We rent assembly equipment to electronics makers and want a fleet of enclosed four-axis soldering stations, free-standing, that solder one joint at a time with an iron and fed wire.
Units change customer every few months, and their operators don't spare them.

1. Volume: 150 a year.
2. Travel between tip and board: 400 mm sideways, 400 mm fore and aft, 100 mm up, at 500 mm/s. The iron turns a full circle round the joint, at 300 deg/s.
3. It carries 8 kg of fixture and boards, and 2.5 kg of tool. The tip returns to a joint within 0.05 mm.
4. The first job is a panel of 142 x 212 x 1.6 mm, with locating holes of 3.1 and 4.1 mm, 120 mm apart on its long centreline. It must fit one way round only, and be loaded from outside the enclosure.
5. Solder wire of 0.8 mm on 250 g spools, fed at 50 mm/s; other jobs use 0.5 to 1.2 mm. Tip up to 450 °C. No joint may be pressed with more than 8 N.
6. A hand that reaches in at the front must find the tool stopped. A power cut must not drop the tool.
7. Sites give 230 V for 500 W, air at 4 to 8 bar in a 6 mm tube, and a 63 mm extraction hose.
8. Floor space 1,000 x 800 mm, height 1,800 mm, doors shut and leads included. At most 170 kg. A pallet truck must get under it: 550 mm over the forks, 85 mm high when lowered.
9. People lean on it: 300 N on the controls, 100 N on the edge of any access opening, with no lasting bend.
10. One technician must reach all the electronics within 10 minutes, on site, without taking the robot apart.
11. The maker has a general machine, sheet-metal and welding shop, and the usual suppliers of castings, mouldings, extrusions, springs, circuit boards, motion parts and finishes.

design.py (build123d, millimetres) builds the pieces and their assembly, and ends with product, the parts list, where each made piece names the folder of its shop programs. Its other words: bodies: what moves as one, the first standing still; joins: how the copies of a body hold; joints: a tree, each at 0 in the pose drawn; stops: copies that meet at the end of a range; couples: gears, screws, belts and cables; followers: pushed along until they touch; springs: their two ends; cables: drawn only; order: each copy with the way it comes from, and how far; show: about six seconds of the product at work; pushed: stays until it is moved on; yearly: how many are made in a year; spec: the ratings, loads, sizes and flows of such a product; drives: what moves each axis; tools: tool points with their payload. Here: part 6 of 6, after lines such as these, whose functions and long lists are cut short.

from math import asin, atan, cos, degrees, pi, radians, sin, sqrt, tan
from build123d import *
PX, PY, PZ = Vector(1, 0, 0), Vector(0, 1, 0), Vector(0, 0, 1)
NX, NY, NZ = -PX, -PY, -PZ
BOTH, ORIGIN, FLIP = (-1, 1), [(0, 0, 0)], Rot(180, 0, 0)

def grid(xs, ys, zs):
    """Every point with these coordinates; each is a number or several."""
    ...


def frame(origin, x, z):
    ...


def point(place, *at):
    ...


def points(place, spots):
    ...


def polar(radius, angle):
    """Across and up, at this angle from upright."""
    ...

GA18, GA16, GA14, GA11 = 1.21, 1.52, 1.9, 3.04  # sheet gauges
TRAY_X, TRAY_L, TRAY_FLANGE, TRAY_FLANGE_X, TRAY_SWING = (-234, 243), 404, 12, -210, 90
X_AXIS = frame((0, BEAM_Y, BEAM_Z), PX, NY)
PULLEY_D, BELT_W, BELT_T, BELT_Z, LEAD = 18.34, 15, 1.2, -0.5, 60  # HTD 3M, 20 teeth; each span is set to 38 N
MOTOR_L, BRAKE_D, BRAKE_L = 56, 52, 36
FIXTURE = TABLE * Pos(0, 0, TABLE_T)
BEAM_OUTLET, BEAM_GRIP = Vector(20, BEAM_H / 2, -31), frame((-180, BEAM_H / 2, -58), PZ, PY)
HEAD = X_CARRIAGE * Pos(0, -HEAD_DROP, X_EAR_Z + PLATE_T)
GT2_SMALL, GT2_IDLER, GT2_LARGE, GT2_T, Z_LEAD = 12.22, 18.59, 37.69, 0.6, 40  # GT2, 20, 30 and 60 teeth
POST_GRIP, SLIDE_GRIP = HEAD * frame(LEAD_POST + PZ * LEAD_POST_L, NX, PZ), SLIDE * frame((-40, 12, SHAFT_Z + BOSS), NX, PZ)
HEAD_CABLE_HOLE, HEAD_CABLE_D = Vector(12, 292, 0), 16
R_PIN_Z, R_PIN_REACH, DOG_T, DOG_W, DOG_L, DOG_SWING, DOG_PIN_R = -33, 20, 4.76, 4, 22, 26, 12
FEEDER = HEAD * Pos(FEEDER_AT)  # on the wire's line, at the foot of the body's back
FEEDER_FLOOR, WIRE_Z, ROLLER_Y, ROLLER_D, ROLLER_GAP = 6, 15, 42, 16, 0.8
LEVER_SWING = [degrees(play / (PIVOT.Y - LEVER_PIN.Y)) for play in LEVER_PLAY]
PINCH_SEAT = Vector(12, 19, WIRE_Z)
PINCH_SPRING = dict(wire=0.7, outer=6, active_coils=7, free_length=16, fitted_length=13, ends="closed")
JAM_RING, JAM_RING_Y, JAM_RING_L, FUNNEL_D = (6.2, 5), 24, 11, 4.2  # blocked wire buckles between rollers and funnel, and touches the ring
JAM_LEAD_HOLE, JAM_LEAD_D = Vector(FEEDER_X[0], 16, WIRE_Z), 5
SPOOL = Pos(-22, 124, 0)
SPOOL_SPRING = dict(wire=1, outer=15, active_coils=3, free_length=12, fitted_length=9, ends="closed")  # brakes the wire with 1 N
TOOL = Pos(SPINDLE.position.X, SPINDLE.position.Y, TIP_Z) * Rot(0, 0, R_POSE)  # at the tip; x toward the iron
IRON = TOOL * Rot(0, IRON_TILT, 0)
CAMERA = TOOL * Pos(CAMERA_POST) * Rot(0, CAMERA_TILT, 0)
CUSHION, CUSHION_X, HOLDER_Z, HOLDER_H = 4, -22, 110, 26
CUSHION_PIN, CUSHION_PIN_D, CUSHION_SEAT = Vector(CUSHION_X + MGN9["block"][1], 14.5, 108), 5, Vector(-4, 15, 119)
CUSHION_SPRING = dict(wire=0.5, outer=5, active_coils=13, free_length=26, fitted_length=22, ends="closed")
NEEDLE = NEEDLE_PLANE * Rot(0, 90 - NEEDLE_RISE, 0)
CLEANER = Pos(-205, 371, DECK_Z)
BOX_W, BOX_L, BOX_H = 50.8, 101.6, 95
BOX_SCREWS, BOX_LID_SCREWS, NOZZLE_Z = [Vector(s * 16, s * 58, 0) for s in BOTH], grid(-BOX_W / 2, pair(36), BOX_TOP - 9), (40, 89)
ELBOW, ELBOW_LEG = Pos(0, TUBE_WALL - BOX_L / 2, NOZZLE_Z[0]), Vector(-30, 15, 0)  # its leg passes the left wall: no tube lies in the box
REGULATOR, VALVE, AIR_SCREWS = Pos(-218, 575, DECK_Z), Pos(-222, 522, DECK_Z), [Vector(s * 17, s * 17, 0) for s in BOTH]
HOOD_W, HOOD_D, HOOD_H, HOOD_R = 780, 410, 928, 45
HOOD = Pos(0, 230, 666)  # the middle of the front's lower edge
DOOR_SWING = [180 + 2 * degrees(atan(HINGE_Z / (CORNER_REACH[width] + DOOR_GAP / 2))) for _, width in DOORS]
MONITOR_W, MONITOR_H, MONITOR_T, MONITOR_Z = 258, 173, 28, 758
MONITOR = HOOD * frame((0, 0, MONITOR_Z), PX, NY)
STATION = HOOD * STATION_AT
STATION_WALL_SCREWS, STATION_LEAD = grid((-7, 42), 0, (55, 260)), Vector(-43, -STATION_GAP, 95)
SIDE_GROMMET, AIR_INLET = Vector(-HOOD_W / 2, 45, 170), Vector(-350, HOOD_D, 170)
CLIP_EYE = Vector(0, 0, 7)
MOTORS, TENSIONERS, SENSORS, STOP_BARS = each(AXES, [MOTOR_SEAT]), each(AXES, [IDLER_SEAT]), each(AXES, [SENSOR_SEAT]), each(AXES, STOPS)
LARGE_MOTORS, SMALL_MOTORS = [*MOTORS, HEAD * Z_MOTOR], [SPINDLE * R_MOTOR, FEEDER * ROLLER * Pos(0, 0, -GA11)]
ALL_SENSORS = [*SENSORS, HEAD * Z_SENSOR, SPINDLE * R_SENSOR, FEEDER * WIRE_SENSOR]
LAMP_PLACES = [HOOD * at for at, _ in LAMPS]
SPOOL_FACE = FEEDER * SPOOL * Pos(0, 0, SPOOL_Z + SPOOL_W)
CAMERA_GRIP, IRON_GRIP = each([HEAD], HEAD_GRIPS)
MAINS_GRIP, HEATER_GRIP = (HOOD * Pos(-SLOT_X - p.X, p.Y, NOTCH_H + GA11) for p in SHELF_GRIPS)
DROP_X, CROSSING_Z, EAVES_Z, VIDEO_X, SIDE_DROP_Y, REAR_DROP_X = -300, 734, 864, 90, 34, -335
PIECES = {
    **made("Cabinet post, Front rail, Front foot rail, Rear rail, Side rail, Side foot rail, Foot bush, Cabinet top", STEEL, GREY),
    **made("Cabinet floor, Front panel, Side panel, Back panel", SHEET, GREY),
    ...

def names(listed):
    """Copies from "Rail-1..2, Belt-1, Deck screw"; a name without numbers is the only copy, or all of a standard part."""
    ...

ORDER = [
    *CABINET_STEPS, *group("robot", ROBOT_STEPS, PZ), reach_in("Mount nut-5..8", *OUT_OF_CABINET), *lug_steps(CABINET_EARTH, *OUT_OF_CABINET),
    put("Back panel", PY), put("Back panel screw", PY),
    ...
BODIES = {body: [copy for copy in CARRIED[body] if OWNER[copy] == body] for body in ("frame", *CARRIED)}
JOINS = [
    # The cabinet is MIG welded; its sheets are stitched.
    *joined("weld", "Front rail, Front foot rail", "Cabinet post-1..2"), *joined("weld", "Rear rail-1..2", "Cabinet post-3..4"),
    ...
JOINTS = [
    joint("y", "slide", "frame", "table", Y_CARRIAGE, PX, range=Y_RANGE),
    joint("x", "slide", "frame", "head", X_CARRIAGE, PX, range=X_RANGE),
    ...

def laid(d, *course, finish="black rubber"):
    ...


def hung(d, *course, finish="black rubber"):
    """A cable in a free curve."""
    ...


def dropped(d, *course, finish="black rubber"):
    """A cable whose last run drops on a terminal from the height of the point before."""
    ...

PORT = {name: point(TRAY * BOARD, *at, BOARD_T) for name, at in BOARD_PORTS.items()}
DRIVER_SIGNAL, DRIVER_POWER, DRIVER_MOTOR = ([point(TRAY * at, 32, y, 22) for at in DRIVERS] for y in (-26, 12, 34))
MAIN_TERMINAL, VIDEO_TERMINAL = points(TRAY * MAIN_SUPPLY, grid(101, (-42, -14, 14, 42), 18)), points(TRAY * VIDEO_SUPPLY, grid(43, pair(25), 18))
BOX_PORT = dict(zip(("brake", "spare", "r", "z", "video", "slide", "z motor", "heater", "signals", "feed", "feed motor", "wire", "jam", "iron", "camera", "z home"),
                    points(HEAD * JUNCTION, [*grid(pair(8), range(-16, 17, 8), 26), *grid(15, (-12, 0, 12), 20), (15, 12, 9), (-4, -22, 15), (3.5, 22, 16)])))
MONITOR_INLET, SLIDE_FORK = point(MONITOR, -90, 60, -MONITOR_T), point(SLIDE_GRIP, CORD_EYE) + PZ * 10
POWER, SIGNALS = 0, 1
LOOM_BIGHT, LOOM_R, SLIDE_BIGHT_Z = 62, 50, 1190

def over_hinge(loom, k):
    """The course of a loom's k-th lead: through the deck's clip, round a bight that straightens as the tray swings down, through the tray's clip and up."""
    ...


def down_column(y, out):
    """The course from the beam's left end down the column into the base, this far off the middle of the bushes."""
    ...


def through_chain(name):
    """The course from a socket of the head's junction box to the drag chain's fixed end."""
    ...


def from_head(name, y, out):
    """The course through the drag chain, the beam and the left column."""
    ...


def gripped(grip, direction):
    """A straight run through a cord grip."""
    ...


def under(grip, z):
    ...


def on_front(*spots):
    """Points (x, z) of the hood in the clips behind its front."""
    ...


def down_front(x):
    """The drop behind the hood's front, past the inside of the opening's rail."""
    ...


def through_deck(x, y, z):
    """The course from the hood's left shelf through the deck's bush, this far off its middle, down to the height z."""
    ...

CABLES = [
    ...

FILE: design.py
    # Y and X motors and home sensors
    dropped(5, point(MOTORS[0], -28.2, 0, -30), (0, 535, 745), *over_hinge(POWER, 1), DRIVER_MOTOR[4]),
    dropped(3, point(SENSORS[0], 0, 0, -3), point(SENSORS[0], 0, 0, -22), *over_hinge(SIGNALS, 5), PORT["y home"]),
    dropped(5, point(MOTORS[1], -28.2, 3, -30), *down_column(5.2, 3), *over_hinge(POWER, 2), DRIVER_MOTOR[0]),
    dropped(3, point(SENSORS[1], 0, -2.5, -3), point(SENSORS[1], 0, -2.5, -28), *down_column(4, -2.5), *over_hinge(SIGNALS, 4), PORT["x home"]),
    # to the head: Z, R and feed motors, and eight cores for its sensors and the brake
    dropped(5, *from_head("z", -5.2, 3), *over_hinge(POWER, 0), DRIVER_MOTOR[1]),
    dropped(4, *from_head("r", -4.5, -2.5), *over_hinge(POWER, 3), DRIVER_MOTOR[2]),

    dropped(4, *from_head("feed", 0, -2.5), *over_hinge(POWER, 6), DRIVER_MOTOR[3]),
    dropped(5, *from_head("signals", 0, 3), *over_hinge(SIGNALS, 0), PORT["head"]),
    # on the head
    laid(4, "head", BOX_PORT["z motor"], (78, 492, 1412), point(LARGE_MOTORS[2], 28.2, 3, -45)),
    laid(3, "head", BOX_PORT["brake"], (62, 521, 1420), point(LARGE_MOTORS[2], *polar(BRAKE_D / 2, 65), -MOTOR_L - BRAKE_L / 2)),
    laid(2.5, "head", point(ALL_SENSORS[2], 0, 0, -3), point(ALL_SENSORS[2], 0, 0, -16), BOX_PORT["z home"]),
    laid(5, "head", BOX_PORT["slide"], (78, 498, 1420), *points(HEAD, [HEAD_CABLE_HOLE + PZ * z for z in (-59, 40)]), (*under(POST_GRIP, 1452)[:3], 30),
         under(POST_GRIP, SLIDE_BIGHT_Z), under(SLIDE_GRIP, SLIDE_BIGHT_Z), "z slide", SLIDE_FORK),
    laid(4, "z slide", SLIDE_FORK, (8, 328, 1306), (55, 318, 1306), (55, 318, 1266), (55, 335, 1266)),
    laid(2.5, "z slide", SLIDE_FORK, (8, 330, 1298), (39, 329, 1298), (39, 329, 1270), (39, 396, 1270), (39, 396, 1300), (36, 410, 1314.5),
         point(ALL_SENSORS[3], 0, 0, -18), point(ALL_SENSORS[3], 0, 0, -3)),
    laid(4, "head", BOX_PORT["feed motor"], (156, 467, 1416), (156, 415, 1350), point(SMALL_MOTORS[1], 0, -21.1, -30)),
    laid(2.5, "head", BOX_PORT["wire"], (164, 467, 1404), point(ALL_SENSORS[4], 0, 0, -18), point(ALL_SENSORS[4], 0, 0, -3)),
    laid(1.5, "head", BOX_PORT["jam"], (120, 467, 1392), (120, 400, 1370), (120, 400, 1273),
         *points(FEEDER, [JAM_LEAD_HOLE + NX * 8, JAM_LEAD_HOLE + PX * 14, *grid((-12, -JAM_RING[0] / 2), JAM_RING_Y + 2, WIRE_Z)])),
    # heater
    hung(5, point(STATION, STATION_LEAD), (-408, 250, 850), (-410, 380, 830), (-408, 450, 770), (-406, 400, 730), (-408, 310, 790), (-404, 277, 832), (-392, 275, 836),
         (-380, 276, 836), (-369, 302, 808), *gripped(HEATER_GRIP, PY), (-362, 385, 830), (-335, 470, 1060), (-328, 556, 1220), (-280, 556, 1274),
         *gripped(X_AXIS * BEAM_GRIP, PX), (-10, 560, 1280), (14, 542, 1282), (-6, 522, 1282), through_chain("heater")[-1]),
    laid(5, *through_chain("heater")),
    # The iron's and the camera's leads rise from their grips in a loop, which pays out for Z and R.
    hung(6, "head", BOX_PORT["iron"], (98, 456, 1393), (110, 456, 1410), (92, 454, 1430), *gripped(IRON_GRIP, PZ), (88, 450, 1512), (112, 442, 1530), (130, 432, 1495), (124, 430, 1340),
         (132, 428, 1245), (174, 415, 1187), (175, 415, 1115), (143, 415, 1073), "tool", point(IRON, 6, 0, 215), point(IRON, 0, 0, 190), point(IRON, 0, 0, 175)),
    # 12 V and video
    hung(4, "tool", point(CAMERA, 0, 0, 73), point(CAMERA, 0, 0, 90), "head", (-72, 352, 1100), (-125, 372, 1155), (-92, 385, 1210), (-40, 425, 1255), (-34, 434, 1330),
         (-78, 438, 1480), (-60, 444, 1510), (-38, 450, 1485), (-22, 452, 1462), *gripped(CAMERA_GRIP, PX), (40, 458, 1446), (60, 462, 1440), BOX_PORT["camera"]),
    laid(4, *through_chain("video"), (50, 496, 1282), (VIDEO_X, 580, 1282), *points(HOOD, grid(VIDEO_X, (350, 55), HOOD_H - GA16 - CLIP_EYE.Z)), (VIDEO_X, 285, 1484),
         point(MONITOR, VIDEO_X, 60, -MONITOR_T)),
    dropped(4, MONITOR_INLET, MONITOR_INLET + PY * 18, (-145, 274, 1398), *on_front((-180, CROSSING_Z - 2), (DROP_X + 2, CROSSING_Z - 2)), *down_front(DROP_X + 2),
            *through_deck(1, 0, 740), *over_hinge(POWER, 10), VIDEO_TERMINAL[1]),
    laid(3, MONITOR_INLET, MONITOR_INLET + PY * 14, point(LAMP_PLACES[0], 85, 0, 40), point(LAMP_PLACES[0], 85, 0, 16)),
    laid(3, point(LAMP_PLACES[1], -101, 0, 8), (-380, 300, 1520), (-350, 265, 1475), point(LAMP_PLACES[0], -85, 0, 16)),
    # air and its valve
    hung(6, point(REGULATOR, 0, 0, 78), (-220, 575, 873), (-250, 570, 885), (-310, 570, 870), (-345, 590, 843), (-350, 610, 836), point(HOOD, AIR_INLET + NY * 18)),
    # The valve stands close before the regulator's outlet, so the tube between them makes one full turn.
    hung(6, point(REGULATOR, 0, -13.5, 40), (-219, 555, 823), (-231, 536, 825), (-253, 533, 823), (-267, 551, 817), (-257, 570, 808), (-235, 568, 800), (-223, 548, 796),
         point(VALVE, 0, 19, 13), finish="white plastic"),
    laid(6, point(VALVE, 0, -19, 13), (-222, 490, 796), (-246, 472, 792), (-246, 420, 792), *points(CLEANER * ELBOW, [ELBOW_LEG + NX * 24, ELBOW_LEG])),
    dropped(2.5, point(VALVE, 0, -9, 36), (-217, 474, 819), (-217, 474, 750), *over_hinge(SIGNALS, 12), PORT["valve"]),
    # solder wire and its tube
    laid(0.8, "head", point(FEEDER, 0, SPOOL.position.Y, WIRE_Z), point(FEEDER, 0, -24, WIRE_Z), finish="steel"),
    hung(3, "head", point(FEEDER, 0, -24, WIRE_Z), (162, 370, 1200), (138, 405, 1137), (108, 405, 1083), "tool", point(TOOL, 19, -45, 185), point(TOOL, -46, -79, 176),
         point(TOOL, -56, -82, 143), point(TOOL, -41, -60, 93), point(NEEDLE, 0, 0, 76), point(NEEDLE, 0, 0, 66), finish="white plastic"),
]


def spring(copy, sizes, place, low, high):
    return {"copy": copy, "from": [low, place.position], "to": [high, point(place, 0, 0, sizes["fitted_length"])]}


def solder_joint(x, y, r, feed):
    """Go over a pad, lower the iron, feed the wire and lift."""
    return [{"move": {"x": x, "y": y, "r": r, "z": -20}, "seconds": 0.8}, {"move": {"z": -45}, "seconds": 0.3}, {"move": {"z": -47}, "seconds": 0.2},
            {"move": {"z": -48.8, "cushion": 2, "feed": feed, "pinch roller": -1.23 * feed, "spool": 0.37 * feed}, "seconds": 0.4},
            {"move": {"z": -20, "cushion": 0}, "seconds": 0.2}]


product = {
    "name": "Enclosed four-axis soldering station",
    "yearly": 150,
    "pieces": PIECES,
    "bodies": BODIES,
    "joins": JOINS,
    "joints": JOINTS,
    "stops": [*({"joint": "cushion", "at": at, "between": names("Cushion pin, Cushion base")} for at in (0, CUSHION)),
              *({"joint": "pinch lever", "at": at, "between": names("Pinch lever, Lever pin")} for at in LEVER_SWING),
              *({"joint": "r dog", "at": -s * DOG_SWING, "between": names(f"R dog, Dog pin-{k}")} for k, s in enumerate(BOTH, 1)),
              {"joint": "tray", "at": TRAY_SWING, "between": names("Door leaf-7, Cabinet top")},
              *({"joint": f"door {k}", "at": DOOR_SWING[k - 1], "between": names(meeting)}
                for k, meeting in enumerate(("Side door-1, Left hood side", "Side door-2, Right hood side", "Rear door, Right hood side"), 1))],
    "couples": [
        {"follows": "y rotor", "drive": "y", "ratio": -360 / LEAD, "between": ["Pulley-1", "Belt anchor-1"], "belt": "Belt-1"},
        {"follows": "x rotor", "drive": "x", "ratio": -360 / LEAD, "between": ["Pulley-2", "Belt anchor-2"], "belt": "Belt-2"},
        {"follows": "z rotor", "drive": "z", "ratio": 360 / Z_LEAD, "between": ["Z pulley-1", "Z belt jaw-1"], "belt": "Z belt-1"},
        {"follows": "y idler", "drive": "y rotor", "between": ["Idler-1", "Pulley-1"], "belt": "Belt-1"},
        {"follows": "x idler", "drive": "x rotor", "between": ["Idler-2", "Pulley-2"], "belt": "Belt-2"},
        {"follows": "z idler", "drive": "z rotor", "between": ["Z idler-1", "Z pulley-1"], "belt": "Z belt-1"},
        {"follows": "r rotor", "drive": "r", "ratio": 3, "between": ["R pinion-1", "R pulley-1"], "belt": "R belt-1"}],
    "followers": [{"joint": "r dog", "between": names("R dog, R stop pin"), "pushed": True}],
    "springs": [
        spring("Pinch spring-1", PINCH_SPRING, FEEDER * frame(PINCH_SEAT, PY, PX), "pinch lever", "head"),
        spring("Cushion spring-1", CUSHION_SPRING, IRON * Pos(CUSHION_SEAT), "iron", "tool"),
        spring("Spool spring-1", SPOOL_SPRING, SPOOL_FACE * Pos(0, 0, GA16), "head", "head")],
    # Peak is the motor's holding torque through its pulleys; rated is 0.6 of that.
    "drives": [
        {"joint": "y", "by": ["Large motor-1", "Large rotor-1"], "rated": 75, "peak": 125, "speed": 500},
        {"joint": "x", "by": ["Large motor-2", "Large rotor-2"], "rated": 75, "peak": 125, "speed": 500},
        {"joint": "z", "by": ["Z motor-1", "Z rotor-1"], "rated": 112, "peak": 188, "speed": 500, "brake": True},  # the brake holds 157 N; slide and payload weigh 47
        {"joint": "r", "by": ["Small motor-1", "Small rotor-1"], "rated": 0.72, "peak": 1.2, "speed": 300},
        {"joint": "feed", "by": ["Small motor-2", "Small rotor-2"], "rated": 0.24, "peak": 0.4, "speed": 360}],
    "tools": [{"on": "Shaft clamp-1", "at": TOOL.position, "payload_kg": 2.5}, {"on": "Table-1", "at": FIXTURE.position, "payload_kg": 8}],
    # Mains, 230 V, 6.3 A fuse: inlet, front rocker, terminal strip, both supplies and the soldering station.
    # Earth goes from the inlet to the bar on the rear plate, and from there by a wire each to rear plate, right base side, console, deck, hood, station bracket and tray;
    # straps lead on to the doors and the cabinet. The station earths the tip.
    # 24 V 8.8 A from the main supply: the control board (1 A fuse; pendant, valve), the safety relay with curtain and door switches,
    # and through the relay's delayed contacts the five drivers and the Z brake (0.17 A, 0.5 A fuse; the board's output can close it sooner).
    # 5 V 0.5 A from the board's converter: controller, four home sensors, wire sensor, jam ring, button lights and the drivers' inputs.
    # 12 V 3 A from the video supply: monitor, and from there both lamps and the camera. 48 V 150 W from the station: the iron, through the drag chain.
    # Driver 1 runs X (2.8 A) by a cable in the left column and the beam, driver 5 runs Y (2.8 A) inside the base.
    # Drivers 2, 3 and 4 run Z (2.8 A), R and feed (1.5 A), each by a cable of its own in column, beam and drag chain; a fourth carries the head's sensors and the brake.
    # The jam ring's return runs through the solder wire and the feeder to a core on the feed motor's case.
    # The mushroom, the rear rocker, the curtain and the three door switches each have a two-channel input of the safety relay (stop category 1):
    # its instant contact has the board ramp all axes down under power (60 ms, 15 mm from full speed; 80 ms, 20 mm with heavy loads), close the brake and send the station to standby,
    # and 0.3 s later it cuts drivers and brake. Only the fourth button's second contact resets it; the axes are then homed. R turns back if its stop comes before the flag's edge.
    # The station's ready contact lets the board feed wire only while the tip is hot.
    "cables": CABLES,
    "order": ORDER,
    "show": [
        {"move": {"z": 45, "y": -150}, "seconds": 0.6}, {"move": {"x": -220, "r": 51}, "seconds": 0.7}, {"move": {"z": -14}, "seconds": 0.3}, {"move": {"z": 45}, "seconds": 0.3},
        {"move": {"x": -100, "y": 81}, "seconds": 0.6}, *solder_joint(-100, 81, 51, -90), *solder_joint(2, 81, -39, -180), *solder_joint(70, -1, -135, -270),
        {"move": {"x": 0, "y": 0, "z": 0, "r": 0}, "seconds": 0.7}],
    "spec": {"grams": 146000,
             "volts": 230, "watts": 500, "hot": {"Iron tip-1": 450},
             "flows": [{"of": "air", "bar": 4, "in": point(CLEANER * ELBOW, ELBOW_LEG + PX), "out": point(CLEANER, 0, 9 - BOX_L / 2, NOZZLE_Z[1]), "bore": 1.5}]},
}
